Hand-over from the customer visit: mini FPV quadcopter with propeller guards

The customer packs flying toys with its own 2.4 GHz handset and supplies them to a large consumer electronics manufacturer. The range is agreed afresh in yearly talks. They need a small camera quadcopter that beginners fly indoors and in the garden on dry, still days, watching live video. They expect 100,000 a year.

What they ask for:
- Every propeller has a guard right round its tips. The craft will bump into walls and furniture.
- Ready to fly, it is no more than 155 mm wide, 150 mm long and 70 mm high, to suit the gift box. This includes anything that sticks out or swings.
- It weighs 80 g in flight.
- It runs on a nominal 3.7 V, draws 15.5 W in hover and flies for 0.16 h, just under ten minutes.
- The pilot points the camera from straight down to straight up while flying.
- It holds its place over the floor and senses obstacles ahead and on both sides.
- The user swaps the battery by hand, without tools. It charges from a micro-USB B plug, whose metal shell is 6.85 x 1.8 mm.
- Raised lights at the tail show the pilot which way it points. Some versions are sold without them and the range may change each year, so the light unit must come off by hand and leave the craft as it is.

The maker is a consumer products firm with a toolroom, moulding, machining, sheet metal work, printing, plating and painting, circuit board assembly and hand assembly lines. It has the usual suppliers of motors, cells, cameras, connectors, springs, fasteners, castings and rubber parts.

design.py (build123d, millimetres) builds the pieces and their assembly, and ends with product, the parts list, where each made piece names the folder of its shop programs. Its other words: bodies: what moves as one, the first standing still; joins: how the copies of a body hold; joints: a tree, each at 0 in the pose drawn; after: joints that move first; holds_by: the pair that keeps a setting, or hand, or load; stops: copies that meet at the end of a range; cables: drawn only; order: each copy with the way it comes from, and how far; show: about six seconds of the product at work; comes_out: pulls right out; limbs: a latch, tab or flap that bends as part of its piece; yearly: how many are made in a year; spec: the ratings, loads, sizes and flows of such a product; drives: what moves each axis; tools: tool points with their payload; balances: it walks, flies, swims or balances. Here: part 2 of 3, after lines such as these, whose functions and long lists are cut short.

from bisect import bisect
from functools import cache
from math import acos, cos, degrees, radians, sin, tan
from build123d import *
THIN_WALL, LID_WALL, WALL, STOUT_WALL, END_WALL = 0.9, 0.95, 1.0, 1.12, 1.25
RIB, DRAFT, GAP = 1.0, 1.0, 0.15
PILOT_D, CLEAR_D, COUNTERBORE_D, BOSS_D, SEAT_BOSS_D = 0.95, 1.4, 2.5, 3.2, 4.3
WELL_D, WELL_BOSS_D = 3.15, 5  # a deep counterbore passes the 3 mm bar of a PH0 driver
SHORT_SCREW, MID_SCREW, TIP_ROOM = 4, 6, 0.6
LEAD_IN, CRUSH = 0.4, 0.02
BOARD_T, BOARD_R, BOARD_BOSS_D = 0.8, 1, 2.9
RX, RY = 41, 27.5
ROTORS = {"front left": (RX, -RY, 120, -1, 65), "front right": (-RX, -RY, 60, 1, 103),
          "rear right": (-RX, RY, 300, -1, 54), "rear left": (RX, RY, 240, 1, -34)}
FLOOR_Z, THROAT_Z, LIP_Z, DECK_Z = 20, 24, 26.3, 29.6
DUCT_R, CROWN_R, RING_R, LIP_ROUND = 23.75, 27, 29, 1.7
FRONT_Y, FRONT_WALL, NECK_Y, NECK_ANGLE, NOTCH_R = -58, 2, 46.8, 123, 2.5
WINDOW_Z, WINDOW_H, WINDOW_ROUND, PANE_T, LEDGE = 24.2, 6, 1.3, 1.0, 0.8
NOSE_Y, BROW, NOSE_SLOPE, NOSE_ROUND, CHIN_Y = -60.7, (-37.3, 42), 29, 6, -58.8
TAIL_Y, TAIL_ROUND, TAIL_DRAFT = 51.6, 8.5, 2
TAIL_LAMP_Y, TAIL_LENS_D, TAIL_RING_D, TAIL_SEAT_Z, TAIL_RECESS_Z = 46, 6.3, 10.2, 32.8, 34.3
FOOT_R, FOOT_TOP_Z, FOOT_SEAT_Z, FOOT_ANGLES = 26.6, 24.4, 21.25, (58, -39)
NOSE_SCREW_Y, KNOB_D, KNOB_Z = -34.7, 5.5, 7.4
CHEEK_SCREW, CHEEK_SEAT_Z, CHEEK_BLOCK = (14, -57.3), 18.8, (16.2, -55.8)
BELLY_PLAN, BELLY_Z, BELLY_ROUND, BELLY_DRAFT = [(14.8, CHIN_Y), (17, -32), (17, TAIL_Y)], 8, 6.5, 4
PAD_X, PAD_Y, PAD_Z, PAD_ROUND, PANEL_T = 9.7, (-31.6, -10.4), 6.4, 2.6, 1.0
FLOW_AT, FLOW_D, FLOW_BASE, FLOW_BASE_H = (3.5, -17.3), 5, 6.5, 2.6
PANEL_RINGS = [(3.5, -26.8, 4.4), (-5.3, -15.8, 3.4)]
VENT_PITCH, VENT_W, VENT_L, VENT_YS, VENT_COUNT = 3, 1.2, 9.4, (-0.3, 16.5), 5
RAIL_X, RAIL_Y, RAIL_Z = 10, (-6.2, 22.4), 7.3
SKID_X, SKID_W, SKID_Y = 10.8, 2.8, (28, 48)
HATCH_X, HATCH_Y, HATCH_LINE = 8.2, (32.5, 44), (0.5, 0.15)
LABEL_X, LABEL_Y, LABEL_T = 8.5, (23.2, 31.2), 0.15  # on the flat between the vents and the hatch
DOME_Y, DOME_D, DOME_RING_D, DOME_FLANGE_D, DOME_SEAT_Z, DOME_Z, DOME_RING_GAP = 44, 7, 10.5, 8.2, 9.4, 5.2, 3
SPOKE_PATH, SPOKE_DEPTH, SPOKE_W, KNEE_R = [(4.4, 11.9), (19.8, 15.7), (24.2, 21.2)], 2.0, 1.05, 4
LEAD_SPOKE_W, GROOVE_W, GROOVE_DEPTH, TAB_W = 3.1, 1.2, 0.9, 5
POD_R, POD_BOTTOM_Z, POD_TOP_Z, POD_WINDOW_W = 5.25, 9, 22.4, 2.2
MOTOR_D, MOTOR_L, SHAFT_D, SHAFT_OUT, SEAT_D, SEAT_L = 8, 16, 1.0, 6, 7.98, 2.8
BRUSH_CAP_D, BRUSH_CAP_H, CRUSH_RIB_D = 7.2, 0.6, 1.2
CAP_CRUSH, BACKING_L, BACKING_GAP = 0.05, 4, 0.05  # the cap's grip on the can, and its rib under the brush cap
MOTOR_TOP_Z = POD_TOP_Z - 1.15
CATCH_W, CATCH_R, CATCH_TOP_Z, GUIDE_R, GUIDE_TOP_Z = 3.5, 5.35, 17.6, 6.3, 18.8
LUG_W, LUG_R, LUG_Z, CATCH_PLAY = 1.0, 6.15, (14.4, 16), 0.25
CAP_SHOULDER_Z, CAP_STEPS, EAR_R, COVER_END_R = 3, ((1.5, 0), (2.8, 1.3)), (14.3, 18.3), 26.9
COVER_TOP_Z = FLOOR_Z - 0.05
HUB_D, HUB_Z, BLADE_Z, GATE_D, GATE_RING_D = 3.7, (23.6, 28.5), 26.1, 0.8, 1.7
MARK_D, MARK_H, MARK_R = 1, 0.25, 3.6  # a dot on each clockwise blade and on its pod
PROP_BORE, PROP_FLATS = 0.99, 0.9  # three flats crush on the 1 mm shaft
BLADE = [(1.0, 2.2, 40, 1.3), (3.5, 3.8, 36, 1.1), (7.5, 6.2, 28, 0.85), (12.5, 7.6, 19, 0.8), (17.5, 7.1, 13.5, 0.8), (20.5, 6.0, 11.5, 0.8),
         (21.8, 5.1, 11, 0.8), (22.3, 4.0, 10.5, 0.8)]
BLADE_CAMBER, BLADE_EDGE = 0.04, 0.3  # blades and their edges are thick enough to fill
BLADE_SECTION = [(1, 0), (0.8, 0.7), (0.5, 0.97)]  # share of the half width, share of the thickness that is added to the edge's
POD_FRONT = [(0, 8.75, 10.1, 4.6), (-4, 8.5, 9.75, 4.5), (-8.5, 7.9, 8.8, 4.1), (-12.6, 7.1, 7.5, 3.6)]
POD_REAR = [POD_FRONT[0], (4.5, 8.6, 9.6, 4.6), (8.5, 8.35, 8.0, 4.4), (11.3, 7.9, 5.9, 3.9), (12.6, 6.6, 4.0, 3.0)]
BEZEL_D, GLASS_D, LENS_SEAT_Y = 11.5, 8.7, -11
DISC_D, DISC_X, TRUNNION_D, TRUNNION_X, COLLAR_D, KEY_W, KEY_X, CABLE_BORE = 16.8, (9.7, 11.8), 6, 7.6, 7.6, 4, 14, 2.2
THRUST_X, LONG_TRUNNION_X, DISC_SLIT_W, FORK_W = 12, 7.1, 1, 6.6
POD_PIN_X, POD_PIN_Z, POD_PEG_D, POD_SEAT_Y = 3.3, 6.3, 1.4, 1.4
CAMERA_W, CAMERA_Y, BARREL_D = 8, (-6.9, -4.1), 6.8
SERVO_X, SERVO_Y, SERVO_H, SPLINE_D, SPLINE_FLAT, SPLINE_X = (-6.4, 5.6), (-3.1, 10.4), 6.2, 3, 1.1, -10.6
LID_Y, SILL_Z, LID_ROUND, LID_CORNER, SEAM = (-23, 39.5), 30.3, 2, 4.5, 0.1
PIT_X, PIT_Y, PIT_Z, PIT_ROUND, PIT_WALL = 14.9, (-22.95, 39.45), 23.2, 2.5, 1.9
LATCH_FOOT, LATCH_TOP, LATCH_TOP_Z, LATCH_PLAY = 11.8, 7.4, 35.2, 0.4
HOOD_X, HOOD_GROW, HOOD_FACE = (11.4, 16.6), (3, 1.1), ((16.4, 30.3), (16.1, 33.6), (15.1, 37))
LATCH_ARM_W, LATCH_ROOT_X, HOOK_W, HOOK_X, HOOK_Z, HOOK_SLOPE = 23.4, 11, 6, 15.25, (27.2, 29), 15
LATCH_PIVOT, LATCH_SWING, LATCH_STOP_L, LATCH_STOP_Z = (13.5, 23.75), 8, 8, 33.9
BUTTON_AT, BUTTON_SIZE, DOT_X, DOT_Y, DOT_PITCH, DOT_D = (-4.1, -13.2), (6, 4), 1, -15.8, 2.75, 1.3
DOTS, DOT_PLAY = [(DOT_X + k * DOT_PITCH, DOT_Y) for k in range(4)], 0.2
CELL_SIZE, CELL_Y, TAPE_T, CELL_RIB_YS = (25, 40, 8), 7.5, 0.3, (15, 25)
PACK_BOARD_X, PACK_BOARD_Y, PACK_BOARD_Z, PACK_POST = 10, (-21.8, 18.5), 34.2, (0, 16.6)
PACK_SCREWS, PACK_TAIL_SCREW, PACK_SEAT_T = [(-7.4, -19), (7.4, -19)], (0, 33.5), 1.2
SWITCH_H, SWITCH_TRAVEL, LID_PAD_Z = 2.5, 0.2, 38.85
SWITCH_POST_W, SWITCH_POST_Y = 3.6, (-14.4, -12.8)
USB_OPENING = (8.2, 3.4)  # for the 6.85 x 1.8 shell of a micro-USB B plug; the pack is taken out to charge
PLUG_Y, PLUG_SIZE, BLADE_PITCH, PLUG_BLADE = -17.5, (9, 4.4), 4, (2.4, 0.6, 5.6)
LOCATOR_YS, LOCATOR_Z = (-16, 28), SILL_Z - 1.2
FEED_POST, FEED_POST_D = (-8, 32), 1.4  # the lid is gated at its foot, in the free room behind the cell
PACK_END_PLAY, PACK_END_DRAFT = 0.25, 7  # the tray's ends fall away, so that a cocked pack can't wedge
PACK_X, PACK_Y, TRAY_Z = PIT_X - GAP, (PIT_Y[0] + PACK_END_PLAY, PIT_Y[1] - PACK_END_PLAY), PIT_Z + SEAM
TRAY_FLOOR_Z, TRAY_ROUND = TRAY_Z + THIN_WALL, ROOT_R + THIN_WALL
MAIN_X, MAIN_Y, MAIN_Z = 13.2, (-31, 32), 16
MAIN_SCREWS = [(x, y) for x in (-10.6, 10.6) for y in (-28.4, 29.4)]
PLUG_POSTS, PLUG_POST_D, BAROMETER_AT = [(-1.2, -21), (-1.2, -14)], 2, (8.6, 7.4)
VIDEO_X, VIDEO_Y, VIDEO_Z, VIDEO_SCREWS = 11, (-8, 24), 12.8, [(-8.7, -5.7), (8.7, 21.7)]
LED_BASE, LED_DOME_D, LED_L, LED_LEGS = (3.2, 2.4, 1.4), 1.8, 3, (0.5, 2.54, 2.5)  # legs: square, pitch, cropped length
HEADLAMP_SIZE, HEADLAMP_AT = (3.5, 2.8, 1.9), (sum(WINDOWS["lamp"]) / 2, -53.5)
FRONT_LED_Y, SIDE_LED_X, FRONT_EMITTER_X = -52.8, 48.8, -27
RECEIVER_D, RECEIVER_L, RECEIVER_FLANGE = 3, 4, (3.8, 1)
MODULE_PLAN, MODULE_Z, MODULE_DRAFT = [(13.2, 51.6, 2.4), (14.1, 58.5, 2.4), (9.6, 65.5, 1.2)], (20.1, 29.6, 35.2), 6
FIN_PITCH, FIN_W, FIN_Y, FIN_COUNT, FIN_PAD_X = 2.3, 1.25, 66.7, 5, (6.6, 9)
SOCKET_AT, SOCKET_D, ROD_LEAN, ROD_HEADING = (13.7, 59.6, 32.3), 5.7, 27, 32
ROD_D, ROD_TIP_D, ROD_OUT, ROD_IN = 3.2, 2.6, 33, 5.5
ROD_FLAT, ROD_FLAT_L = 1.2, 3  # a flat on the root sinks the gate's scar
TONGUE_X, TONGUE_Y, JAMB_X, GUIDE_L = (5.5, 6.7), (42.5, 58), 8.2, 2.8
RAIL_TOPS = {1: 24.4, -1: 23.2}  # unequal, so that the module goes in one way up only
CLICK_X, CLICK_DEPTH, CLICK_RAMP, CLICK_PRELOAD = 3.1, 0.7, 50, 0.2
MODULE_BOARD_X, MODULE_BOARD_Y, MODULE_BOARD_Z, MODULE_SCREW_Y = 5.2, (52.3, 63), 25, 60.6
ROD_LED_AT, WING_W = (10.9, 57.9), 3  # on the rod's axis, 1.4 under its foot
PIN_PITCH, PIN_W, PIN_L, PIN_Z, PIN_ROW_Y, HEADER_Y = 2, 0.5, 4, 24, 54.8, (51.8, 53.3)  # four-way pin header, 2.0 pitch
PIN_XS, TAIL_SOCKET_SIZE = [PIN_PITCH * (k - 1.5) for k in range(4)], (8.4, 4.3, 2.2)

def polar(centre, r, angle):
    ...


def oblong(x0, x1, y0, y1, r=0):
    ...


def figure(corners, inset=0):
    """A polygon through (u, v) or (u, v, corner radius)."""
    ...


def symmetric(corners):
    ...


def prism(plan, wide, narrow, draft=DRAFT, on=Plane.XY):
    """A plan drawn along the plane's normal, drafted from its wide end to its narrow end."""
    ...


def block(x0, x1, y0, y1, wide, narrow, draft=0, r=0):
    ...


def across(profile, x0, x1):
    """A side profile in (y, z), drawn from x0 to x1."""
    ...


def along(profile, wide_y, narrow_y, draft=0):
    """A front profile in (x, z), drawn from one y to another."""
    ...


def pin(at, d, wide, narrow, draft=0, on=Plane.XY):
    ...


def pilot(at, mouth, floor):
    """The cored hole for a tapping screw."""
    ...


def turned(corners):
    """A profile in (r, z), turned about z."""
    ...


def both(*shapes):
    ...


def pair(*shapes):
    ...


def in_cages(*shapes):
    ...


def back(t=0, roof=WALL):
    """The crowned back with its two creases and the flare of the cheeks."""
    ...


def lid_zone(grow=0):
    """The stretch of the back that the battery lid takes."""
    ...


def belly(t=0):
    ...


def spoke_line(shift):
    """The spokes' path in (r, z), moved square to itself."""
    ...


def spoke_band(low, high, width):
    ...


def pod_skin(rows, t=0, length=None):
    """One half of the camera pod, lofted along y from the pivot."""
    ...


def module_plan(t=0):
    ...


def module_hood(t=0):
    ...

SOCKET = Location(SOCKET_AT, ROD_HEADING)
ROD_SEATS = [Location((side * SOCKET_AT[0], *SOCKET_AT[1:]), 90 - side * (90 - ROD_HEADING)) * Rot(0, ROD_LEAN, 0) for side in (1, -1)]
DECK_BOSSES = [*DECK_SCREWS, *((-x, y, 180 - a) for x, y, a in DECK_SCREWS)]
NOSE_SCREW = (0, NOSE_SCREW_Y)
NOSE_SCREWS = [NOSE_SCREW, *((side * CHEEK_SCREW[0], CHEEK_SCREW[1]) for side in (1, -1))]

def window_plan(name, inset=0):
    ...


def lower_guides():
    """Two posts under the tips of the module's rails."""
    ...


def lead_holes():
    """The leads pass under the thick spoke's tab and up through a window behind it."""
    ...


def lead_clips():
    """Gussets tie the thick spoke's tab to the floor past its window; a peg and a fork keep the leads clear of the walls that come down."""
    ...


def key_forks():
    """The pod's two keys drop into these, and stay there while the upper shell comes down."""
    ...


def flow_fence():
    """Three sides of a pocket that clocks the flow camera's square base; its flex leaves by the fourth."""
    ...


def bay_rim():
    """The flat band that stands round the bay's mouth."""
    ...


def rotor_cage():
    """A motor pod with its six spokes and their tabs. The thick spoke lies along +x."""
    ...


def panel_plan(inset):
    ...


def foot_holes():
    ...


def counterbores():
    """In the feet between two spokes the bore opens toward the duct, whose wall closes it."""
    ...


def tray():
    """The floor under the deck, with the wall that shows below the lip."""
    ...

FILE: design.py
def make_lower_frame():
    inside_x, inside_z, led_z = BELLY_PLAN[1][0] - STOUT_WALL, BELLY_Z + STOUT_WALL, WINDOW_Z - LED_BASE[1] / 2
    with BuildPart() as frame:
        add(belly())
        # The hatch's seam, sensor pad, the bay's rim, rails beside and between the vents, skids, the dome's two arcs and the nose screw's knob
        with BuildSketch(Plane.XY.offset(BELLY_Z - 1)):
            add(oblong(-HATCH_X, HATCH_X, *HATCH_Y, 1))
            add(oblong(HATCH_LINE[0] - HATCH_X, HATCH_X - HATCH_LINE[0], HATCH_Y[0] + HATCH_LINE[0], HATCH_Y[1] + 1, 0.5), mode=Mode.SUBTRACT)
        extrude(amount=1 + HATCH_LINE[1], mode=Mode.SUBTRACT)
        add([prism(panel_plan(0), inside_z, PAD_Z, 10), bay_rim(), pin((0, DOME_Y), DOME_RING_D, BELLY_Z + 4.5, RAIL_Z, 3),
             pin(NOSE_SCREW, KNOB_D, BELLY_Z + 4, KNOB_Z, 3),
             *both(block(RAIL_X - 0.7, RAIL_X + 0.7, *RAIL_Y, inside_z, RAIL_Z, 5, 0.6),
                   block(SKID_X - SKID_W / 2, SKID_X + SKID_W / 2, *SKID_Y, BELLY_Z + 4, RAIL_Z, 8, 1.3)),
             *(block(x - 0.6, x + 0.6, RAIL_Y[0] + 1, RAIL_Y[1] - 1, inside_z, RAIL_Z + 0.2, 5, 0.5)
               for x in (VENT_PITCH * (k - VENT_COUNT / 2) for k in range(VENT_COUNT + 1)))])
        add([belly(WALL), prism(panel_plan(WALL), PAD_Z - 1, PAD_Z + PANEL_T, 0), prism(panel_plan(2), inside_z + 1, PAD_Z + PANEL_T + END_WALL, 0),
             pin(FLOW_AT, FLOW_D + 0.2, PAD_Z, inside_z), pin((0, DOME_Y), DOME_D + 0.2, RAIL_Z - 1, FLOOR_Z),
             pin((0, DOME_Y), DOME_FLANGE_D + 0.5, FLOOR_Z - 5, DOME_SEAT_Z, DRAFT),
             pin((0, DOME_Y), DOME_D + 1.4, RAIL_Z - 1, RAIL_Z + 0.6),
             block(-DOME_RING_D / 2 - 1, DOME_RING_D / 2 + 1, DOME_Y - DOME_RING_GAP / 2, DOME_Y + DOME_RING_GAP / 2, RAIL_Z - 1, BELLY_Z - 0.05)], mode=Mode.SUBTRACT)
        add(prism(figure([(-PAD_X + 2.5, PAD_Y[0] + 2.5, 1), (PAD_X - 2.5, PAD_Y[0] + 2.5, 1), (PAD_X - 2.5, PLUG_POSTS[0][1] - 2, 1),
                          (PLUG_POSTS[0][0] - 2, PLUG_POSTS[0][1] - 2, 1), (PLUG_POSTS[0][0] - 2, PAD_Y[1] - 2.5, 1), (-PAD_X + 2.5, PAD_Y[1] - 2.5, 1)]),
                  inside_z, PAD_Z, DRAFT), mode=Mode.SUBTRACT)  # the floor is open behind the panel
        with BuildSketch(Plane.XY.offset(RAIL_Z - 1)):
            with Locations(*((0, y) for y in VENT_YS)):
                with GridLocations(VENT_PITCH, 0, VENT_COUNT, 1):
                    SlotOverall(VENT_L, VENT_W, rotation=90)
        extrude(amount=4, mode=Mode.SUBTRACT)
        add(tray())
        add(in_cages(rotor_cage()))
        add(block(-inside_x, inside_x, -RY - TAB_W, RY + TAB_W, THROAT_Z, FLOOR_Z), mode=Mode.SUBTRACT)
        # Board bosses, posts that take the battery plug's thrust, the nose screw's tower and the lamps' seats
        add([*(pin(at, BOARD_BOSS_D + 0.2, inside_z - 0.4, MAIN_Z, 0.7) for at in MAIN_SCREWS),
             *(pin(at, BOARD_BOSS_D + 0.1, inside_z - 0.4, VIDEO_Z, 0.7) for at in VIDEO_SCREWS),
             *(pin(at, PLUG_POST_D, BELLY_Z, MAIN_Z, 0.7) for at in PLUG_POSTS),
             *lower_guides(), *lead_clips(), *key_forks(), flow_fence(),
             *(pin(polar(r[:2], MARK_R, r[2] + 45), MARK_D, POD_TOP_Z - 0.2, POD_TOP_Z + MARK_H) for r in ROTORS.values() if r[3] < 0),
             pin(NOSE_SCREW, KNOB_D - 0.05, inside_z, FLOOR_Z, 0.55),
             *both(block(SIDE_LED_X - 0.3, SIDE_LED_X + 2.2, -LED_BASE[0] / 2, LED_BASE[0] / 2, FLOOR_Z + 0.5, led_z)),
             *(block(x - w / 2, x + w / 2, y - 1.9, y, FLOOR_Z + 0.5, WINDOW_Z - h / 2)
               for (x, y), (w, h, _) in (((FRONT_EMITTER_X, FRONT_LED_Y), LED_BASE), (HEADLAMP_AT, HEADLAMP_SIZE)))])
        add([*counterbores(), *in_cages(*lead_holes()), *foot_holes(), *(pin(at, CLEAR_D, CHEEK_SEAT_Z - 0.2, FOOT_TOP_Z + 1) for at in (*DECK_BOSSES, *NOSE_SCREWS)),
             *(pilot(at, MAIN_Z, MAIN_Z + BOARD_T - SHORT_SCREW - 2) for at in MAIN_SCREWS),
             *(pilot(at, VIDEO_Z, VIDEO_Z + BOARD_T - SHORT_SCREW - TIP_ROOM) for at in VIDEO_SCREWS)], mode=Mode.SUBTRACT)
    return frame.part


# ---------------------------------------------------------------- rotors

def catch_windows():
    """Each passes its lug with room to click; the ribs on the can's foot keep the cap from rattling."""
    return pair(block(-LUG_W / 2 - SEAM, LUG_W / 2 + SEAM, CATCH_R - 0.2, GUIDE_R + 1, LUG_Z[0] - 0.4, LUG_Z[1] + CATCH_PLAY))


def make_motor_cap():
    """Closes the pod, holds the motor up and grips its foot on three ribs against the torque, is the landing foot, and covers the leads."""
    (tip_r, _), (step_r, step_z) = CAP_STEPS
    rim_r, under, floor_z = POD_R - 0.06, -SPOKE_DEPTH / 2 - 0.05, CAP_SHOULDER_Z + WALL
    chute_r, ledge_r, ledge_z = rim_r + 1.4, BRUSH_CAP_D / 2 + SEAM, MOTOR_TOP_Z - MOTOR_L + BRUSH_CAP_H - SEAM
    end_r, end_z, _ = spoke_line(under)[2]
    with BuildPart() as cover:
        add(spoke_band(under - RIB, under, LEAD_SPOKE_W))
        add(spoke_band(under - RIB, under + 1.2, LEAD_SPOKE_W + 2 * (RIB + 0.05)) & block(*EAR_R, -5, 5, 0, FLOOR_Z))
        add(spoke_band(under, under + 3, LEAD_SPOKE_W + 0.1), mode=Mode.SUBTRACT)
        add(block(chute_r - 0.5, COVER_END_R, -5, 5, 0, COVER_TOP_Z), mode=Mode.INTERSECT)
        add(along(figure([(end_r - 0.5, end_z - 0.4), (end_r - 0.5, end_z - 1.9), (end_r + 0.7, COVER_TOP_Z - RIB), (COVER_END_R, COVER_TOP_Z - RIB),
                          (COVER_END_R, COVER_TOP_Z), (end_r + 0.3, COVER_TOP_Z)]), 0.02 - LEAD_SPOKE_W / 2, LEAD_SPOKE_W / 2 - 0.02))
    with BuildPart() as cap:
        add(turned([(0, 0), (tip_r, 0, 0.7), (tip_r + 0.3, step_z), (step_r, step_z, 0.6), (step_r + 0.3, CAP_SHOULDER_Z), (rim_r - 0.2, CAP_SHOULDER_Z, 1.3),
                    (rim_r, POD_BOTTOM_Z), (0, POD_BOTTOM_Z)]))
        add(along(figure([(3, CAP_SHOULDER_Z + 0.4), (chute_r - 0.1, CAP_SHOULDER_Z + 0.4, 1.8), (chute_r, spoke_line(under)[0][1] + 0.3),
                          (chute_r - RIB, spoke_line(under)[0][1] + 0.1),
                          (chute_r - RIB, POD_BOTTOM_Z), (3, POD_BOTTOM_Z)]), -LEAD_SPOKE_W / 2 + 0.02, LEAD_SPOKE_W / 2 - 0.02))
        add(cover.part)
        add(pair(block(-CATCH_W / 2, CATCH_W / 2, CATCH_R - 0.05, CATCH_R + 1.25, POD_BOTTOM_Z - 0.2, CATCH_TOP_Z, 0.6),
                 across(figure([(4, CAP_SHOULDER_Z + 2), (rim_r - 0.3, CAP_SHOULDER_Z + 2), (CATCH_R + 1.25, POD_BOTTOM_Z - 2),
                                (CATCH_R + 1.25, POD_BOTTOM_Z - 0.2), (4, POD_BOTTOM_Z - 0.2)]),
                        -CATCH_W / 2, CATCH_W / 2)))
        add([turned([(0, step_z + 0.6), (step_r - 1.1, step_z + 0.6), (step_r - 0.9, floor_z), (ledge_r - 0.03, floor_z, 0.4),
                     (ledge_r, ledge_z), (rim_r - 1.1, ledge_z), (rim_r - 1, POD_BOTTOM_Z + 0.1), (0, POD_BOTTOM_Z + 0.1)]),
             block(0, chute_r - RIB, -GROOVE_W / 2, GROOVE_W / 2, POD_BOTTOM_Z + 0.1, floor_z + 0.4, 0.5), *catch_windows()], mode=Mode.SUBTRACT)
        rib = turned([(0, ledge_z - 0.2), (CRUSH_RIB_D / 3, ledge_z - 0.2), (CRUSH_RIB_D / 3, POD_BOTTOM_Z - 1.2), (0.1, POD_BOTTOM_Z - 0.4), (0, POD_BOTTOM_Z - 0.4)])
        add([rib.moved(Pos(*polar((0, 0), MOTOR_D / 2 + CRUSH_RIB_D / 3 - CAP_CRUSH, a), 0)) for a in (40, 160, 280)])
        # A rib across the foot backs the motor's brush cap while a propeller is pressed on
        add(block(-THIN_WALL / 2, THIN_WALL / 2, -BACKING_L / 2, BACKING_L / 2, step_z + 0.4, MOTOR_TOP_Z - MOTOR_L - BACKING_GAP, 0.6))
    return cap.part


def blade_arcs(row, hand, spread=1.0):
    """Trailing edge, middle and leading edge of the blade's camber line at one radius."""
    r, width, twist, _ = row
    rise = width * tan(radians(twist))
    return [Vector(r, hand * s * spread * width / 2, BLADE_Z + s * spread * rise / 2 + BLADE_CAMBER * width * (1 - (s * spread) ** 2)) for s in (-1, 0, 1)]


def blade_section(row, hand):
    """A cambered plate that tapers to both edges."""
    half = lambda share: Vector(0, 0, (BLADE_EDGE + share * (row[3] - BLADE_EDGE)) / 2 / cos(radians(row[2])))
    stations = [*((-s, share) for s, share in BLADE_SECTION), (0, 1), *reversed(BLADE_SECTION)]
    top, under = ([blade_arcs(row, hand, s)[2] + half(share) * side for s, share in stations] for side in (1, -1))
    return Face(Wire([Edge.make_spline(top), Edge.make_line(top[-1], under[-1]), Edge.make_spline(under), Edge.make_line(under[0], top[0])]))


def gate_ring():
    """The gate's scar lies on the axis, inside a ring sunk in the top of the hub."""
    top = HUB_Z[1]
    return turned([(GATE_D / 2, top), (GATE_D / 2 + 0.05, top - 0.15), (GATE_RING_D / 2 - 0.05, top - 0.15), (GATE_RING_D / 2, top)])


def make_propeller(hand):
    with BuildPart() as blade:
        loft([blade_section(row, hand) for row in BLADE])
    with BuildPart() as propeller:
        add(turned([(0, HUB_Z[0]), (HUB_D / 2 - 0.05, HUB_Z[0]), (HUB_D / 2, BLADE_Z), (HUB_D / 2 - 0.04, HUB_Z[1], 0.7), (0, HUB_Z[1])]))
        add(pair(blade.part))
        # The bore ends on the shaft's tip, which keeps the hub clear of the pod
        with BuildSketch(Plane.XY.offset(HUB_Z[0])):
            Circle(PROP_BORE / 2)
            RegularPolygon(PROP_FLATS / 2, 3, major_radius=False, mode=Mode.INTERSECT)
        extrude(amount=MOTOR_TOP_Z + SHAFT_OUT - HUB_Z[0], mode=Mode.SUBTRACT)
        add([pin((0, 0), PROP_BORE + 0.6, HUB_Z[0], HUB_Z[0] + 0.5, 45), gate_ring()], mode=Mode.SUBTRACT)
        if hand < 0:
            add(pair(pin((MARK_R, 0), MARK_D, BLADE_Z, BLADE_Z + 1.1 + MARK_H)))
    return propeller.part


def make_propeller_cw():
    return make_propeller(-1)


def make_propeller_ccw():
    return make_propeller(1)


def make_motor_can():
    """8 x 16 coreless motor: can, magnet, bushes and brush cap."""
    r, bottom = MOTOR_D / 2, MOTOR_TOP_Z - MOTOR_L
    with BuildPart() as can:
        add(turned([(0, bottom), (BRUSH_CAP_D / 2, bottom), (BRUSH_CAP_D / 2, bottom + BRUSH_CAP_H), (r, bottom + BRUSH_CAP_H), (r, MOTOR_TOP_Z, 0.3),
                    (1.3, MOTOR_TOP_Z), (1.3, MOTOR_TOP_Z + 0.6), (0, MOTOR_TOP_Z + 0.6)]))
        add(pin((0, 0), SHAFT_D + 0.04, bottom + 2, POD_TOP_Z), mode=Mode.SUBTRACT)
    return can.part


def make_motor_rotor():
    with BuildPart() as rotor:
        add(pin((0, 0), SHAFT_D, MOTOR_TOP_Z - MOTOR_L + 2.05, MOTOR_TOP_Z + SHAFT_OUT))
        chamfer(rotor.edges().group_by(Axis.Z)[-1], 0.15)
    return rotor.part


# ---------------------------------------------------------------- camera pod, built about its pivot

POD_SCREWS, POD_PEGS = ([(x, z) for x in (-POD_PIN_X, POD_PIN_X)] for z in (-POD_PIN_Z, POD_PIN_Z))


def y_pin(at, d, wide_y, narrow_y, draft=0):
    return pin(at, d, -wide_y, -narrow_y, draft, Plane.XZ)


def x_pin(d, x0, x1, draft=0):
    return pin((0, 0), d, x0, x1, draft, Plane.YZ)


def camera_pads():
    """Four ribs above and below the camera's square body keep its horizon level."""
    z, end_y = CAMERA_W / 2 + 0.03, CAMERA_Y[1] - 0.3
    side = [(POD_FRONT[-1][0], z - 0.1), (CAMERA_Y[0], z - 0.02), (end_y - 0.6, z), (end_y, z + LEAD_IN), (end_y, POD_PIN_Z), (POD_FRONT[-1][0], POD_PIN_Z)]
    return [pad for s in (1, -1) for pad in both(across(figure([(y, s * h) for y, h in side]), 0, CAMERA_W)
                                                 & along(oblong(POD_PIN_X - 1.4, POD_PIN_X + 0.5, -CAMERA_W, CAMERA_W), POD_FRONT[-1][0], 0, 0.6))]


def make_pod_front():
    face_y, w, h, r = POD_FRONT[-1]
    with BuildPart() as room:
        add(pod_skin(POD_FRONT, WALL + 0.05, -LENS_SEAT_Y - WALL))
        add([y_pin((0, 0), BARREL_D + 2.6, face_y, CAMERA_Y[0], DRAFT), *(y_pin(at, BOSS_D + 0.25, face_y, 0, 0.6) for at in POD_SCREWS + POD_PEGS)],
            mode=Mode.SUBTRACT)
        add(camera_pads(), mode=Mode.SUBTRACT)
    with BuildPart() as dish:
        add(y_pin((0, 0), 2 * h + 2, face_y, face_y + 1.1, 68))
        add(along(oblong(0.8 - w, w - 0.8, 0.8 - h, h - 0.8, r - 0.7), face_y, 0, 10), mode=Mode.INTERSECT)
    with BuildPart() as half:
        add(pod_skin(POD_FRONT))
        add([room.part, dish.part, y_pin((0, 0), BEZEL_D + 0.2, face_y - 1, LENS_SEAT_Y), y_pin((0, 0), BARREL_D + 0.25, CAMERA_Y[0], face_y, 0.8),
             x_pin(TRUNNION_D + 0.2, -10, 10),
             *(y_pin(at, PILOT_D, 0, POD_SEAT_Y - MID_SCREW - TIP_ROOM) for at in POD_SCREWS), *(y_pin(at, POD_PEG_D, 0, -7, 0.5) for at in POD_PEGS)],
            mode=Mode.SUBTRACT)
    return half.part


def pod_counterbores():
    return [y_pin(at, WELL_D, POD_REAR[-1][0] + 1, POD_SEAT_Y, 0.55) for at in POD_SCREWS]


def make_pod_rear():
    end_y, bed = POD_REAR[-1][0], SERVO_H / 2 + 0.05
    with BuildPart() as room:
        add(pod_skin(POD_REAR, WALL, end_y - 1.2))
        # Bosses, and the ribs that bed the servo and keep its output home in the disc
        add([*(y_pin(at, WELL_BOSS_D, end_y, 0, 0.55) for at in POD_SCREWS), *(y_pin(at, BOSS_D - 0.4, end_y, 0, 0.55) for at in POD_PEGS),
             *(along(oblong(x - 0.7, x + 0.7, s * (bed - 0.05), s * POD_PIN_Z), end_y, 2, 0.6) for x in (-POD_PIN_X, POD_PIN_X) for s in (1, -1)),
             along(oblong(-1, 1, -bed - 3, bed + 3), end_y, SERVO_Y[1]), along(oblong(SERVO_X[1], KEY_X, -0.6, 0.6), end_y, 5.5, 0.6)], mode=Mode.SUBTRACT)
    with BuildPart() as half:
        add(pod_skin(POD_REAR))
        add([room.part, x_pin(TRUNNION_D + 0.2, -10, 10), *pod_counterbores(), *(y_pin(at, CLEAR_D, -1, POD_SEAT_Y) for at in POD_SCREWS)],
            mode=Mode.SUBTRACT)
        add([y_pin(at, POD_PEG_D - SEAM, 0, -2.2) for at in POD_PEGS])
        chamfer(half.edges().group_by(Axis.Y)[0], 0.25)
    return half.part


def make_bezel():
    r, bore = BEZEL_D / 2, GLASS_D / 2
    with BuildPart() as bezel:
        add(turned([(bore + 0.05, 0), (r, 0), (r, 1.1, 0.2), (r - 0.55, 1.1), (r - 0.7, 0.95), (r - 0.85, 1.1), (bore + 0.05, 1.1, 0.15)]))
    return bezel.part


def make_lens_window():
    with BuildPart() as window:
        add(turned([(0, 0), (GLASS_D / 2, 0), (GLASS_D / 2, 1), (GLASS_D / 4, 1.25, 8), (0, 1.25)]))
    return window.part


def pivot_disc(tip_x):
    """Along +x: trunnion, a thrust collar toward the pod, disc, a thrust collar toward the cheek, and the square key that stands in it."""
    inner, outer = DISC_X
    with BuildPart() as disc:
        add(turned([(0, tip_x), (TRUNNION_D / 2 - 0.3, tip_x), (TRUNNION_D / 2, tip_x + 0.3), (TRUNNION_D / 2, POD_FRONT[0][1] + GAP),
                    (COLLAR_D / 2, POD_FRONT[0][1] + GAP),
                    (COLLAR_D / 2, outer - 1.1), (DISC_D / 2 - 1.2, outer - 1.1), (DISC_D / 2 - 1.1, inner), (DISC_D / 2 - 0.05, inner, 0.35),
                    (DISC_D / 2, outer - 0.5), (DISC_D / 2 - 0.5, outer), (COLLAR_D / 2, outer), (COLLAR_D / 2, THRUST_X),
                    (0, THRUST_X)]).rotate(Axis.Y, 90))
        add(prism(oblong(-KEY_W / 2, KEY_W / 2, -KEY_W / 2, KEY_W / 2, 0.4), outer, KEY_X, 0, Plane.YZ))
    return disc.part


def spline(d, x0, x1):
    """The servo's output, with its flat."""
    return x_pin(d, x0, x1) & block(x0, x1, -d, d, -d, SPLINE_FLAT + (d - SPLINE_D) / 2)


def make_drive_disc():
    with BuildPart() as disc:
        add(pivot_disc(TRUNNION_X).mirror(Plane.YZ))
        add([spline(SPLINE_D, -TRUNNION_X, SPLINE_X), x_pin(CABLE_BORE, -KEY_X, SPLINE_X - WALL)], mode=Mode.SUBTRACT)
    return disc.part


def cable_way():
    """The bore has two flared mouths, and a slit toward the back of the bay: the cores are laid in sideways, with their plugs on."""
    r, x0 = CABLE_BORE / 2, LONG_TRUNNION_X
    bore = turned([(0, x0), (r + 0.7, x0), (r + 0.07, x0 + 0.7), (r, KEY_X - 0.3), (r + 0.3, KEY_X), (0, KEY_X)]).rotate(Axis.Y, 90)
    return [bore, prism(oblong(0, DISC_D, -DISC_SLIT_W / 2 - 0.07, DISC_SLIT_W / 2 + 0.07), x0, KEY_X, 0.55, Plane.YZ)]


def make_cable_disc():
    with BuildPart() as disc:
        add(pivot_disc(LONG_TRUNNION_X))
        add(cable_way(), mode=Mode.SUBTRACT)
    return disc.part


def make_servo_case():
    with BuildPart() as case:
        add([across(oblong(*SERVO_Y, -SERVO_H / 2, SERVO_H / 2, 0.6), *SERVO_X), x_pin(SERVO_H - 0.6, SERVO_X[0], 0.1 - TRUNNION_X)])
        add(x_pin(SPLINE_D + 0.06, SERVO_X[0] + 2, -TRUNNION_X), mode=Mode.SUBTRACT)
    return case.part

def make_servo_output():
    with BuildPart() as output:
        add([x_pin(SPLINE_D, SERVO_X[0] + 1.95, -TRUNNION_X), spline(SPLINE_D + 0.02, -TRUNNION_X, SPLINE_X)])
    return output.part


def make_camera():
    with BuildPart() as camera:
        add([along(oblong(-CAMERA_W / 2, CAMERA_W / 2, -CAMERA_W / 2, CAMERA_W / 2, 0.4), *CAMERA_Y),
             y_pin((0, 0), BARREL_D, CAMERA_Y[0], LENS_SEAT_Y + 0.2)])
        add(y_pin((0, 0), 4.4, LENS_SEAT_Y + 0.2, LENS_SEAT_Y + 0.9, 60), mode=Mode.SUBTRACT)
    return camera.part


def make_camera_pad():
    with BuildPart() as pad:
        add(along(oblong(-3, 3, -2.5, 2.5), CAMERA_Y[1], SERVO_Y[0]))
    return pad.part


# ---------------------------------------------------------------- battery pack

def latch_plan(grow=0):
    return figure(symmetric([(LATCH_FOOT + 0.85, SILL_Z - 1), (LATCH_TOP, LATCH_TOP_Z, 2)]), -grow)


def latch_notches(grow):
    return both(across(latch_plan(grow), CELL_SIZE[0] / 2, DUCT_R))


def flank(inset=0):
    """All that lies inboard of the faces of the latch's hood and pad."""
    foot, middle, top = ((x - inset, z) for x, z in HOOD_FACE)
    with BuildSketch() as profile:
        with BuildLine():
            ThreePointArc(foot, middle, top)
            Polyline(top, (top[0] - 1.5, BROW[1]), (0, BROW[1]), (0, SILL_Z), foot)
        make_face()
    return along(profile.sketch, -RY, RY)


def latch_hoods():
    """The back swells into a brow over each latch."""
    with BuildPart() as hood:
        loft([Plane.YZ.offset(x) * latch_plan(grow) for x, grow in zip(HOOD_X, HOOD_GROW)], ruled=True)
        add(flank(), mode=Mode.INTERSECT)
    return both(hood.part)


def latch_stops():
    """A wall in the lid stops each pad's top edge while its arm is still 0.35 from the cell."""
    edge = Vector(PACK_X - THIN_WALL + 0.05 - LATCH_PIVOT[0], LATCH_TOP_Z - LATCH_PIVOT[1]).rotate(Axis.Z, LATCH_SWING)
    x = LATCH_PIVOT[0] + edge.X + 0.05
    return both(block(x - RIB - 0.15, x, -LATCH_STOP_L / 2, LATCH_STOP_L / 2, BROW[1], LATCH_STOP_Z, 0.5))


def tray_box(t=0):
    drop = SILL_Z - TRAY_Z - t
    plan = lambda side, end: oblong(t + side - PACK_X, PACK_X - t - side, PACK_Y[0] + t + end, PACK_Y[1] - t - end, PIT_ROUND - GAP - t)
    with BuildPart() as body:
        loft([Plane.XY.offset(SILL_Z) * plan(0, 0), Plane.XY.offset(TRAY_Z + t) * plan(drop * tan(radians(DRAFT)), drop * tan(radians(PACK_END_DRAFT)))], ruled=True)
        fillet(body.edges().group_by(Axis.Z)[0], TRAY_ROUND - t)
    return body.part.solid()


# The three screws that close the pack, each with the top of its tower in the tray. The front two clamp the board as well
PACK_TOWERS = [*((at, PACK_BOARD_Z) for at in PACK_SCREWS), (PACK_TAIL_SCREW, SILL_Z)]


def button_plan(grow=0):
    (x, y), (w, h) = BUTTON_AT, BUTTON_SIZE
    return oblong(x - w / 2 - grow, x + w / 2 + grow, y - h / 2 - grow, y + h / 2 + grow, 1.2 + grow)


def usb_opening():
    w, h = USB_OPENING
    z = PACK_BOARD_Z + BOARD_T + 1.3
    return along(oblong(-w / 2, w / 2, z - h / 2, z + h / 2, 0.8), LID_Y[0] - 1, LID_Y[0] + WALL + 0.3)


def lid_room(t=WALL):
    """Its round corners back the lid's rounded lower edges, which would else run out to a feather."""
    with BuildPart() as room:
        add(back(t * LID_WALL / WALL))
        add(block(t - PIT_X - 0.6, PIT_X + 0.6 - t, LID_Y[0] + t + SEAM / 2, LID_Y[1] - t - SEAM / 2, SILL_Z - 1, BROW[1] + 1, 0.6, LID_CORNER - t),
            mode=Mode.INTERSECT)
    return room.part


def make_battery_lid():
    locate_x = PACK_X - THIN_WALL - SEAM
    with BuildPart() as room:
        add(lid_room())
        # Pads over button and light guide, screw bosses, board post, feed post, the latches' stops and ribs that locate the lid in the tray
        add([prism(button_plan(1.4), BROW[1], LID_PAD_Z, DRAFT), block(DOT_X - 1.8, DOTS[-1][0] + 1.8, DOT_Y - 1.8, DOT_Y + 1.8, BROW[1], LID_PAD_Z, DRAFT),
             *(pin(at, BOSS_D + 0.1, BROW[1], PACK_BOARD_Z + BOARD_T, 0.7) for at in PACK_SCREWS), pin(PACK_POST, 2, BROW[1], PACK_BOARD_Z + BOARD_T, 0.7),
             pin(PACK_TAIL_SCREW, BOSS_D + 0.1, BROW[1], SILL_Z, 0.7), pin(FEED_POST, FEED_POST_D + 0.05, BROW[1], SILL_Z, 0.5), *latch_stops(),
             *(rib for y in LOCATOR_YS for rib in both(block(locate_x - RIB - GAP, DUCT_R, y - RIB / 2 - GAP, y + RIB / 2 + GAP, BROW[1], SILL_Z, 0.5)))], mode=Mode.SUBTRACT)
    with BuildPart() as lid:
        add(back())
        add(lid_zone(), mode=Mode.INTERSECT)
        add(latch_hoods())
        add(block(PIT_ROUND - PIT_X, PIT_X - PIT_ROUND, PIT_Y[0] + SEAM, PIT_Y[1] - SEAM, SILL_Z + LID_ROUND, SILL_Z))  # down to the tray's rim
        add([room.part, *latch_notches(LATCH_PLAY), usb_opening(), prism(button_plan(GAP), LID_PAD_Z - 0.5, BROW[1], 0),
             *(pin(at, DOT_D + DOT_PLAY, LID_PAD_Z - 0.5, BROW[1]) for at in DOTS),
             *(pilot(at, z, z - PACK_SEAT_T + MID_SCREW + TIP_ROOM) for at, z in PACK_TOWERS)], mode=Mode.SUBTRACT)
        add(pin(FEED_POST, FEED_POST_D - 0.2, SILL_Z, LOCATOR_Z))
        add([tongue for y in LOCATOR_YS for tongue in both(block(locate_x - RIB, locate_x, y - RIB / 2, y + RIB / 2, SILL_Z, LOCATOR_Z))])
    return lid.part


def finger_pockets():
    plan = lambda s: figure([(s * 0.45, SILL_Z + 1.1), (s * (LATCH_FOOT - 2.2), SILL_Z + 1.1, 0.4), (s * (LATCH_TOP - 0.4), LATCH_TOP_Z - 1, 1),
                             (s * 0.45, LATCH_TOP_Z - 1)])
    return both(*(prism(plan(s), PIT_X + 3, PIT_X - 0.2, 0.6, Plane.YZ) for s in (1, -1)))


def pack_counterbores():
    return [pin(at, WELL_D, TRAY_Z, z - PACK_SEAT_T, 0.55) for at, z in PACK_TOWERS]


def latch_slits():
    return [block(LATCH_ROOT_X, PIT_X + 1, s * LATCH_ARM_W / 2, s * (LATCH_ARM_W / 2 + 1.2), SILL_Z, TRAY_Z - 1, 0.5) for s in (1, -1)]


def make_battery_tray():
    socket_w, socket_l = PLUG_SIZE
    hook_drop, inside_x = (HOOK_X - PACK_X) * tan(radians(HOOK_SLOPE)), PACK_X - THIN_WALL
    with BuildPart() as pads:
        add(flank(0.2))
        add(across(latch_plan(), 0, DUCT_R), mode=Mode.INTERSECT)
        add(block(inside_x, DUCT_R, -RY, RY, SILL_Z + SEAM, BROW[1], 0.6), mode=Mode.INTERSECT)
    with BuildPart() as tray_part:
        add(tray_box())
        add(tray_box(THIN_WALL), mode=Mode.SUBTRACT)
        # Each latch is an arm as wide as its finger pad, slit free of wall and floor, with a hook below the pad
        add(both(*latch_slits()), mode=Mode.SUBTRACT)
        add(both(pads.part, block(inside_x, PACK_X, 0.3 - LATCH_ARM_W / 2, LATCH_ARM_W / 2 - 0.3, SILL_Z, SILL_Z + 0.3),
                 along(figure([(PACK_X - 0.4, HOOK_Z[0] - 0.8), (HOOK_X, HOOK_Z[1] - 0.45), (HOOK_X, HOOK_Z[1] - hook_drop), (PACK_X, HOOK_Z[1]),
                               (PACK_X - 0.4, HOOK_Z[1])]), -HOOK_W / 2, HOOK_W / 2)))
        add(finger_pockets(), mode=Mode.SUBTRACT)
        # Screw towers, ribs that centre the cell, a post that takes the finger's force on the button and a pocket for the socket
        add([*(pin(at, WELL_BOSS_D, TRAY_FLOOR_Z - 0.2, z, 0.55) for at, z in PACK_TOWERS),
             *(block(x - 1.6, x + 1.6, PACK_Y[0] - 1, y, TRAY_FLOOR_Z, SILL_Z, 0.55) & tray_box(THIN_WALL / 2) for x, y in PACK_SCREWS),
             *(rib for y in CELL_RIB_YS for rib in both(block(CELL_SIZE[0] / 2 + SEAM, inside_x + 0.3, y - RIB / 2, y + RIB / 2, TRAY_FLOOR_Z, CELL_Z + 3, DRAFT))),
             block(BUTTON_AT[0] - SWITCH_POST_W / 2, BUTTON_AT[0] + SWITCH_POST_W / 2, *SWITCH_POST_Y, TRAY_FLOOR_Z, PACK_BOARD_Z - SEAM, 0.6),
             block(-socket_w / 2 - 1.05, socket_w / 2 + 1.05, PACK_Y[0] + 1.1, PLUG_Y + socket_l / 2 + 1.05, TRAY_FLOOR_Z, TRAY_FLOOR_Z + 1.5)])
        add([block(-socket_w / 2 - 0.05, socket_w / 2 + 0.05, PLUG_Y - socket_l / 2 - 0.05, PLUG_Y + socket_l / 2 + 0.05, TRAY_FLOOR_Z, SILL_Z),
             block(-socket_w / 2, socket_w / 2, PLUG_Y - 1.6, PLUG_Y + 1.6, TRAY_Z, TRAY_FLOOR_Z + 0.1, 35),
             *pack_counterbores(), *(pin(at, CLEAR_D, TRAY_Z, z) for at, z in PACK_TOWERS)], mode=Mode.SUBTRACT)
    return tray_part.part


def make_power_button():
    foot = PACK_BOARD_Z + BOARD_T + SWITCH_H
    with BuildPart() as button:
        add(prism(button_plan(), foot + WALL, BROW[1], DRAFT))
        add(back().moved(Pos(0, 0, 0.1)), mode=Mode.INTERSECT)
        add(prism(button_plan(0.8), foot + WALL, foot, 0))
    return button.part


def make_light_guide():
    with BuildPart() as guide:
        add([pin(at, DOT_D, LID_PAD_Z, BROW[1]) for at in DOTS])
        add(back(), mode=Mode.INTERSECT)
        add(block(DOT_X - 0.9, DOTS[-1][0] + 0.9, DOT_Y - 0.7, DOT_Y + 1.3, LID_PAD_Z, LID_PAD_Z - 1.2, DRAFT, 0.5))
    return guide.part


def make_switch():
    """4.2 x 3.2 tact switch, standing on z = 0."""
    with BuildPart() as switch:
        add(block(-2.1, 2.1, -1.6, 1.6, 0, 1.7))
        add(block(-1.35, 1.35, -0.95, 0.95, 1 - SWITCH_TRAVEL, SWITCH_H, r=0.85), mode=Mode.SUBTRACT)
    return switch.part


def make_switch_plunger():
    with BuildPart() as plunger:
        add(block(-1.3, 1.3, -0.9, 0.9, 1, SWITCH_H, r=0.8))
    return plunger.part


CELL_Z = TRAY_FLOOR_Z + TAPE_T


def make_cell():
    w, length, h = CELL_SIZE
    with BuildPart() as cell:
        add(along(oblong(-w / 2, w / 2, CELL_Z, CELL_Z + h, 2), CELL_Y - length / 2, CELL_Y + length / 2))
    return cell.part


def make_cell_tape():
    with BuildPart() as tape:
        add(block(-8, 8, CELL_Y - 15, CELL_Y + 15, CELL_Z - TAPE_T, CELL_Z))
    return tape.part


def make_cell_pad():
    """Foam, squeezed between the cell and the board under the lid's post."""
    with BuildPart() as pad:
        add(block(-6, 6, PACK_BOARD_Y[1] - 8, PACK_BOARD_Y[1], CELL_Z + CELL_SIZE[2], PACK_BOARD_Z))
    return pad.part


def plug_blades():
    w, t, h = PLUG_BLADE
    return both(block((BLADE_PITCH - w) / 2, (BLADE_PITCH + w) / 2, PLUG_Y - t / 2, PLUG_Y + t / 2, PIT_Z - 1, PIT_Z + h))


def make_battery_plug():
    w, length = PLUG_SIZE
    with BuildPart() as plug:
        add([block(-w / 2, w / 2, PLUG_Y - length / 2, PLUG_Y + length / 2, MAIN_Z + BOARD_T, PIT_Z - 0.1, r=0.5), *plug_blades()])
        chamfer(plug.edges().group_by(Axis.Z)[-1], 0.2)
    return plug.part


def make_battery_socket():
    """It stands between the tray's floor and the board, to whose underside it is soldered; its contacts are sprung."""
    (w, length), (blade_w, blade_t, _) = PLUG_SIZE, PLUG_BLADE
    mouth = block((BLADE_PITCH - blade_w) / 2 - 0.6, (BLADE_PITCH + blade_w) / 2 + 0.6, PLUG_Y - blade_t / 2 - 0.7, PLUG_Y + blade_t / 2 + 0.7,
                  TRAY_FLOOR_Z, TRAY_FLOOR_Z + 1, 40)
    with BuildPart() as socket:
        add(block(-w / 2, w / 2, PLUG_Y - length / 2, PLUG_Y + length / 2, TRAY_FLOOR_Z, PACK_BOARD_Z, r=0.5))
        add([*plug_blades(), *(b.moved(Pos(0, 0, 0.4)) for b in plug_blades()), *both(mouth)], mode=Mode.SUBTRACT)
    return socket.part


# ---------------------------------------------------------------- windows, lenses and lamps

def pane(name):
    with BuildPart() as window:
        add(along(window_plan(name, 0.08), FRONT_Y + PANE_T, FRONT_Y, DRAFT))
    return window.part


def make_long_window():
    return pane("long")


def make_short_window():
    return pane("short")


def make_headlamp_lens():
    with BuildPart() as lens:
        add([pane("lamp"), along(window_plan("lamp", LEDGE + 0.08), FRONT_Y + PANE_T, FRONT_Y + FRONT_WALL - 0.1)])
    return lens.part


def make_tail_lens():
    r, flange = TAIL_LENS_D / 2, TAIL_LENS_D / 2 + 0.7
    with BuildPart() as lens:
        add(turned([(0, 0.8), (LED_DOME_D / 2 + 0.1, 0.8), (LED_DOME_D / 2 + 0.2, -WALL), (flange, -WALL), (flange, 0), (r, 0), (r - 0.05, 2.3),
                    (r / 2, 2.8, 4), (0, 2.8)]))
    return lens.part


def make_sensor_dome():
    r, bore, top = DOME_D / 2, RECEIVER_D / 2 + 0.05, DOME_SEAT_Z + WALL
    with BuildPart() as dome:
        add(turned([(0, DOME_Z), (r - 0.05, DOME_Z, 3), (r, DOME_SEAT_Z), (DOME_FLANGE_D / 2, DOME_SEAT_Z), (DOME_FLANGE_D / 2, top), (bore + 0.05, top),
                    (bore, DOME_Z + 1.05, 1.4), (0, DOME_Z + 1.05)]))
    return dome.part


def make_belly_panel():
    with BuildPart() as panel:
        add(prism(panel_plan(WALL + 0.1), PAD_Z + PANEL_T, PAD_Z - 0.1, DRAFT))
        add(pin(FLOW_AT, FLOW_D + 0.2, PAD_Z - 1, BELLY_Z), mode=Mode.SUBTRACT)
        with BuildSketch(Plane.XY.offset(PAD_Z - 0.1)):
            for x, y, d in PANEL_RINGS:
                with Locations((x, y)):
                    Circle(d / 2)
                    Circle(d / 2 - 0.6, mode=Mode.SUBTRACT)
        extrude(amount=-0.2)
    return panel.part


def make_warning_label():
    """Printed: keep fingers, eyes and hair away from the propellers."""
    with BuildPart() as label:
        add(block(-LABEL_X, LABEL_X, *LABEL_Y, BELLY_Z - LABEL_T, BELLY_Z, r=1))
    return label.part


def make_led():
    """1.8 mm LED; it shines along +z from its back at z = 0, and its leads are soldered to its cropped legs."""
    (w, h, base), (leg, pitch, length) = LED_BASE, LED_LEGS
    with BuildPart() as led:
        add([block(-w / 2, w / 2, -h / 2, h / 2, 0, base), turned([(0, 0), (LED_DOME_D / 2, 0), (LED_DOME_D / 2, LED_L, 0.8), (0, LED_L)]),
             *both(block((pitch - leg) / 2, (pitch + leg) / 2, -leg / 2, leg / 2, 0, -length))])
    return led.part


def make_headlamp_led():
    """3528 LED; it has no legs, and its leads lie flat on the lands on its back at z = 0."""
    w, h, depth = HEADLAMP_SIZE
    with BuildPart() as led:
        add(block(-w / 2, w / 2, -h / 2, h / 2, 0, depth))
        add(pin((0, 0), 2.4, depth, depth - 0.2, 30), mode=Mode.SUBTRACT)
    return led.part


def make_ir_receiver():
    """3 mm round receiver; its lens hangs below the belly, where it sees all round."""
    r, (flange_d, flange_h) = RECEIVER_D / 2, RECEIVER_FLANGE
    with BuildPart() as receiver:
        add([pin((0, 0), flange_d, 0, flange_h), turned([(0, 0), (0, -RECEIVER_L), (r, -RECEIVER_L, r - 0.1), (r, 0)])])
    return receiver.part


def make_barometer_foam():
    """Keeps light and the rotors' wash off the barometer."""
    with BuildPart() as foam:
        add(block(-2.3, 2.3, -2.1, 2.1, 0, 3))
        add(block(-1.5, 1.5, -1.4, 1.4, 0, 1.2), mode=Mode.SUBTRACT)
    return foam.part


def make_flow_camera():
    z = PAD_Z + PANEL_T + END_WALL
    with BuildPart() as camera:
        add([block(-FLOW_BASE / 2, FLOW_BASE / 2, -FLOW_BASE / 2, FLOW_BASE / 2, z, z + FLOW_BASE_H, r=0.4), pin((0, 0), FLOW_D, z, PAD_Z + 0.1)])
        add(pin((0, 0), 3, PAD_Z + 0.1, PAD_Z + 0.6, 60), mode=Mode.SUBTRACT)
    return camera.part


# ---------------------------------------------------------------- rear module

def sockets():
    """Each socket is split along its axis: the tub carries its outer half and the lid its inner half."""
    return [pin((0, 0), SOCKET_D, 0, -14, 2).moved(seat) for seat in ROD_SEATS]


def rod_bores():
    """They leave room for the glue."""
    r = ROD_D / 2 + SEAM
    return [turned([(0, -ROD_IN - GAP), (r, -ROD_IN - GAP), (r, -0.3), (r + 0.25, 0), (0, 0)]).moved(seat) for seat in ROD_SEATS]


def socket_shadows(width):
    """What lies under the outer half of each leaning socket."""
    return [along(figure([(0, 0), (0, -14), (12, -18), (12, 0)]), -width / 2, width / 2).moved(seat) for seat in ROD_SEATS]


def lead_door():
    return block(0.05 - TONGUE_X[1], TONGUE_X[1] - 0.05, TAIL_Y - 1, TAIL_Y + 2.3, MODULE_Z[1] + 1, MODULE_Z[0] + WALL, 0.6)


def tongue_rail(side):
    """A pointed rail. Pads at its root close the tail's slot; its tip is pinched between the guides."""
    (inner, outer), (tip, root), bottom, top, pad = TONGUE_X, TONGUE_Y, MODULE_Z[0], RAIL_TOPS[side], SEAM + CRUSH
    with BuildPart() as rail:
        add(across(figure([(tip, bottom + LEAD_IN), (tip + 1, bottom), (TAIL_Y - 1.3, bottom), (TAIL_Y - 0.7, bottom - pad), (TAIL_Y, bottom - pad),
                           (TAIL_Y + 0.3, bottom), (root, bottom), (root, bottom + WALL), (TAIL_Y + 2, top + pad), (TAIL_Y - 0.7, top + pad),
                           (TAIL_Y - 1.3, top), (tip + 1, top), (tip, top - LEAD_IN)]), -JAMB_X, JAMB_X))
        add(prism(figure([(side * x, y) for x, y in ((inner + 0.35, tip), (outer - 0.35, tip), (outer, tip + 1.2), (outer, root + 1), (inner, root + 1),
                                                     (inner, tip + 1.2))]), bottom - pad, top + 1, 0.55), mode=Mode.INTERSECT)
    return rail.part


def tongue():
    """Two rails that slide into the tail, and between them a leaf whose ramp clicks behind the belly's wall and stays bent there."""
    root, bottom, slope = TONGUE_Y[1], MODULE_Z[0], tan(radians(CLICK_RAMP))
    start = TAIL_Y - STOUT_WALL + (SEAM + CLICK_PRELOAD) / slope
    crest = start - CLICK_DEPTH / slope
    leaf = figure([(root, bottom), (start, bottom), (crest, bottom - CLICK_DEPTH), (crest - 0.3, bottom - CLICK_DEPTH), (crest - 1.9, bottom + 0.1),
                   (crest - 1.9, bottom + WALL), (root, bottom + WALL)])
    return [*map(tongue_rail, RAIL_TOPS), across(leaf, -CLICK_X, CLICK_X)]


def module_board_plan():
    """A wing reaches under the foot of each rod."""
    (x, y), half, (y0, y1) = ROD_LED_AT, WING_W / 2, MODULE_BOARD_Y
    return figure(symmetric([(MODULE_BOARD_X, y0, BOARD_R), (MODULE_BOARD_X, y - half, BOARD_R), (x + half, y - half, half - 0.1), (x + half, y + half, half - 0.1),
                             (MODULE_BOARD_X, y + half, BOARD_R), (MODULE_BOARD_X, y1, BOARD_R)]))


def wing_pockets():
    (x, y), half = ROD_LED_AT, WING_W / 2 + GAP
    return both(block(MODULE_BOARD_X, x + half, y - half, y + half, MODULE_Z[1], MODULE_BOARD_Z, 0.6, half - 0.1))


def make_module_tub():
    bottom, seam, _ = MODULE_Z
    boss_at = (0, MODULE_SCREW_Y)
    with BuildPart() as room:
        add(prism(module_plan(WALL), seam, bottom + WALL, MODULE_DRAFT))
        buttress = socket_shadows(SOCKET_D + 1)[0] & block(-12, 12, -SOCKET_D / 2, SOCKET_D / 2, -13, 0, 0.7).moved(SOCKET)
        add([*both(buttress), pin(boss_at, WELL_BOSS_D, bottom, MODULE_BOARD_Z, DRAFT)], mode=Mode.SUBTRACT)
    with BuildPart() as tub:
        add([prism(module_plan(), seam, bottom, MODULE_DRAFT), *(socket & shadow for socket, shadow in zip(sockets(), socket_shadows(SOCKET_D + 1))),
             *(prism(module_plan(), seam, seam + 5, 0) & shadow for shadow in socket_shadows(SOCKET_D + 0.02))])
        split(bisect_by=Plane.XY.offset(bottom))
        add(fins(seam, bottom + 2.5, MODULE_DRAFT))
        add(both(block(TONGUE_X[0] + 0.3, JAMB_X, TAIL_Y + 0.02, TAIL_Y + 2, seam, bottom, 0.6)))  # shoulders that stop on the tail
        add([room.part, *rod_bores(), *wing_pockets(), lead_door(), pin(boss_at, WELL_D, bottom, MODULE_BOARD_Z - 1.2, 0.6),
             pin(boss_at, CLEAR_D, bottom, seam)], mode=Mode.SUBTRACT)
        add(tongue())
        add(both(block(CLICK_X, CLICK_X + 1.1, TAIL_Y - 0.5, TONGUE_Y[1], bottom + 2, bottom - 1)), mode=Mode.SUBTRACT)
    return tub.part


def fins(wide_z, narrow_z, lean):
    """The ribs on the module's back."""
    wall_y, back_y = MODULE_PLAN[2][1] - 1.9, FIN_Y - abs(narrow_z - wide_z) * tan(radians(lean))
    profile = figure([(wall_y, wide_z), (FIN_Y, wide_z), (back_y, narrow_z, 0.6), (wall_y, narrow_z)])
    places = (FIN_PITCH * (k - (FIN_COUNT - 1) / 2) for k in range(FIN_COUNT))
    rib = lambda x0, x1: across(profile, x0, x1) & block(x0, x1, wall_y - 1, FIN_Y + 1, wide_z, narrow_z, 0.6)
    return [*(rib(x - FIN_W / 2, x + FIN_W / 2) for x in places), *both(rib(*FIN_PAD_X))]


def socket_notches():
    return [*rod_bores(), *socket_shadows(SOCKET_D + 0.2), *(pin((0, 0), ROD_D + 0.6, 0, 3).moved(seat) for seat in ROD_SEATS)]


def make_module_lid():
    _, seam, top = MODULE_Z
    boss_at = (0, MODULE_SCREW_Y)
    lips = both(block(JAMB_X - 0.5, JAMB_X + 1.8, MODULE_PLAN[0][1] + WALL + 0.2, MODULE_PLAN[0][1] + WALL + 1.2, seam + 0.1, seam - 1.2))
    with BuildPart() as room:
        add(module_hood(WALL))
        add(pin(boss_at, BOSS_D + 0.2, top, MODULE_BOARD_Z, 0.7), mode=Mode.SUBTRACT)
        add(both(block(JAMB_X - 0.6, JAMB_X + 1.9, TAIL_Y - 1, MODULE_PLAN[0][1] + WALL + 1.3, top, seam, 0.6),
                 block(-SOCKET_D + 1, 1, -SOCKET_D / 2 - 0.1, SOCKET_D / 2 + 0.1, 4, -4, DRAFT).moved(SOCKET)), mode=Mode.SUBTRACT)
    with BuildPart() as lid:
        add([module_hood(), *fins(seam, seam + 1.3, 12), *sockets()])
        split(bisect_by=Plane.XY.offset(seam))
        add([room.part, *socket_notches()], mode=Mode.SUBTRACT)
        # Screw boss and two lips that locate the lid in the tub
        add([pin(boss_at, BOSS_D, seam + 0.5, MODULE_BOARD_Z + BOARD_T, 0.7), *lips])
        add(pin(boss_at, PILOT_D, MODULE_BOARD_Z, MODULE_BOARD_Z - 1.2 + MID_SCREW + TIP_ROOM), mode=Mode.SUBTRACT)
    return lid.part


def make_module_plug():
    """Right-angle header under the module's board; the inner pins carry the lamps' current, and the outer ones steady it."""
    half = PIN_W / 2
    wire = figure([(HEADER_Y[0] - PIN_L, PIN_Z - half), (PIN_ROW_Y + half, PIN_Z - half), (PIN_ROW_Y + half, MODULE_BOARD_Z), (PIN_ROW_Y - half, MODULE_BOARD_Z),
                   (PIN_ROW_Y - half, PIN_Z + half), (HEADER_Y[0] - PIN_L, PIN_Z + half)])
    with BuildPart() as plug:
        add([block(-2 * PIN_PITCH, 2 * PIN_PITCH, *HEADER_Y, PIN_Z - PIN_PITCH / 2, MODULE_BOARD_Z), *(across(wire, x - half, x + half) for x in PIN_XS)])
    return plug.part


def make_module_socket():
    (w, length, h), half, face = TAIL_SOCKET_SIZE, PIN_W / 2, TAIL_Y - SEAM
    hole = lambda x, grow: oblong(x - half - grow, x + half + grow, PIN_Z - half - grow, PIN_Z + half + grow)
    with BuildPart() as socket:
        add(block(-w / 2, w / 2, face - length, face, PIN_Z - h / 2, PIN_Z + h / 2))
        add([cut for x in PIN_XS for cut in (along(hole(x, 0), face, face - length + 0.4), along(hole(x, LEAD_IN), face, face - 0.5, 45))], mode=Mode.SUBTRACT)
    return socket.part


def make_rod():
    """Light enters by the polished foot and leaves along the taper."""
    with BuildPart() as rod:
        add(turned([(0, -ROD_IN), (ROD_D / 2 - 0.3, -ROD_IN), (ROD_D / 2, 0.3 - ROD_IN), (ROD_D / 2, 0), (ROD_TIP_D / 2, ROD_OUT, 1.1), (0, ROD_OUT)]))
        add(block(-ROD_D, ROD_D, ROD_FLAT, ROD_D, -(ROD_IN + ROD_FLAT_L) / 2, -(ROD_IN - ROD_FLAT_L) / 2), mode=Mode.SUBTRACT)
    return rod.part


# ---------------------------------------------------------------- boards, with their undersides at z = 0, and screws

def bare_board(x, ys, holes):
    with BuildPart() as board:
        add(block(-x, x, *ys, 0, BOARD_T, r=BOARD_R))
        with Locations(*holes):
            Hole(CLEAR_D / 2)
    return board.part


def make_main_board():
    return bare_board(MAIN_X, MAIN_Y, MAIN_SCREWS)


def make_battery_board():
    return bare_board(PACK_BOARD_X, PACK_BOARD_Y, PACK_SCREWS)


def make_module_board():
    with BuildPart() as board:
        extrude(module_board_plan(), BOARD_T, dir=(0, 0, 1))
        with Locations((0, MODULE_SCREW_Y)):
            Hole(CLEAR_D / 2)
    return board.part
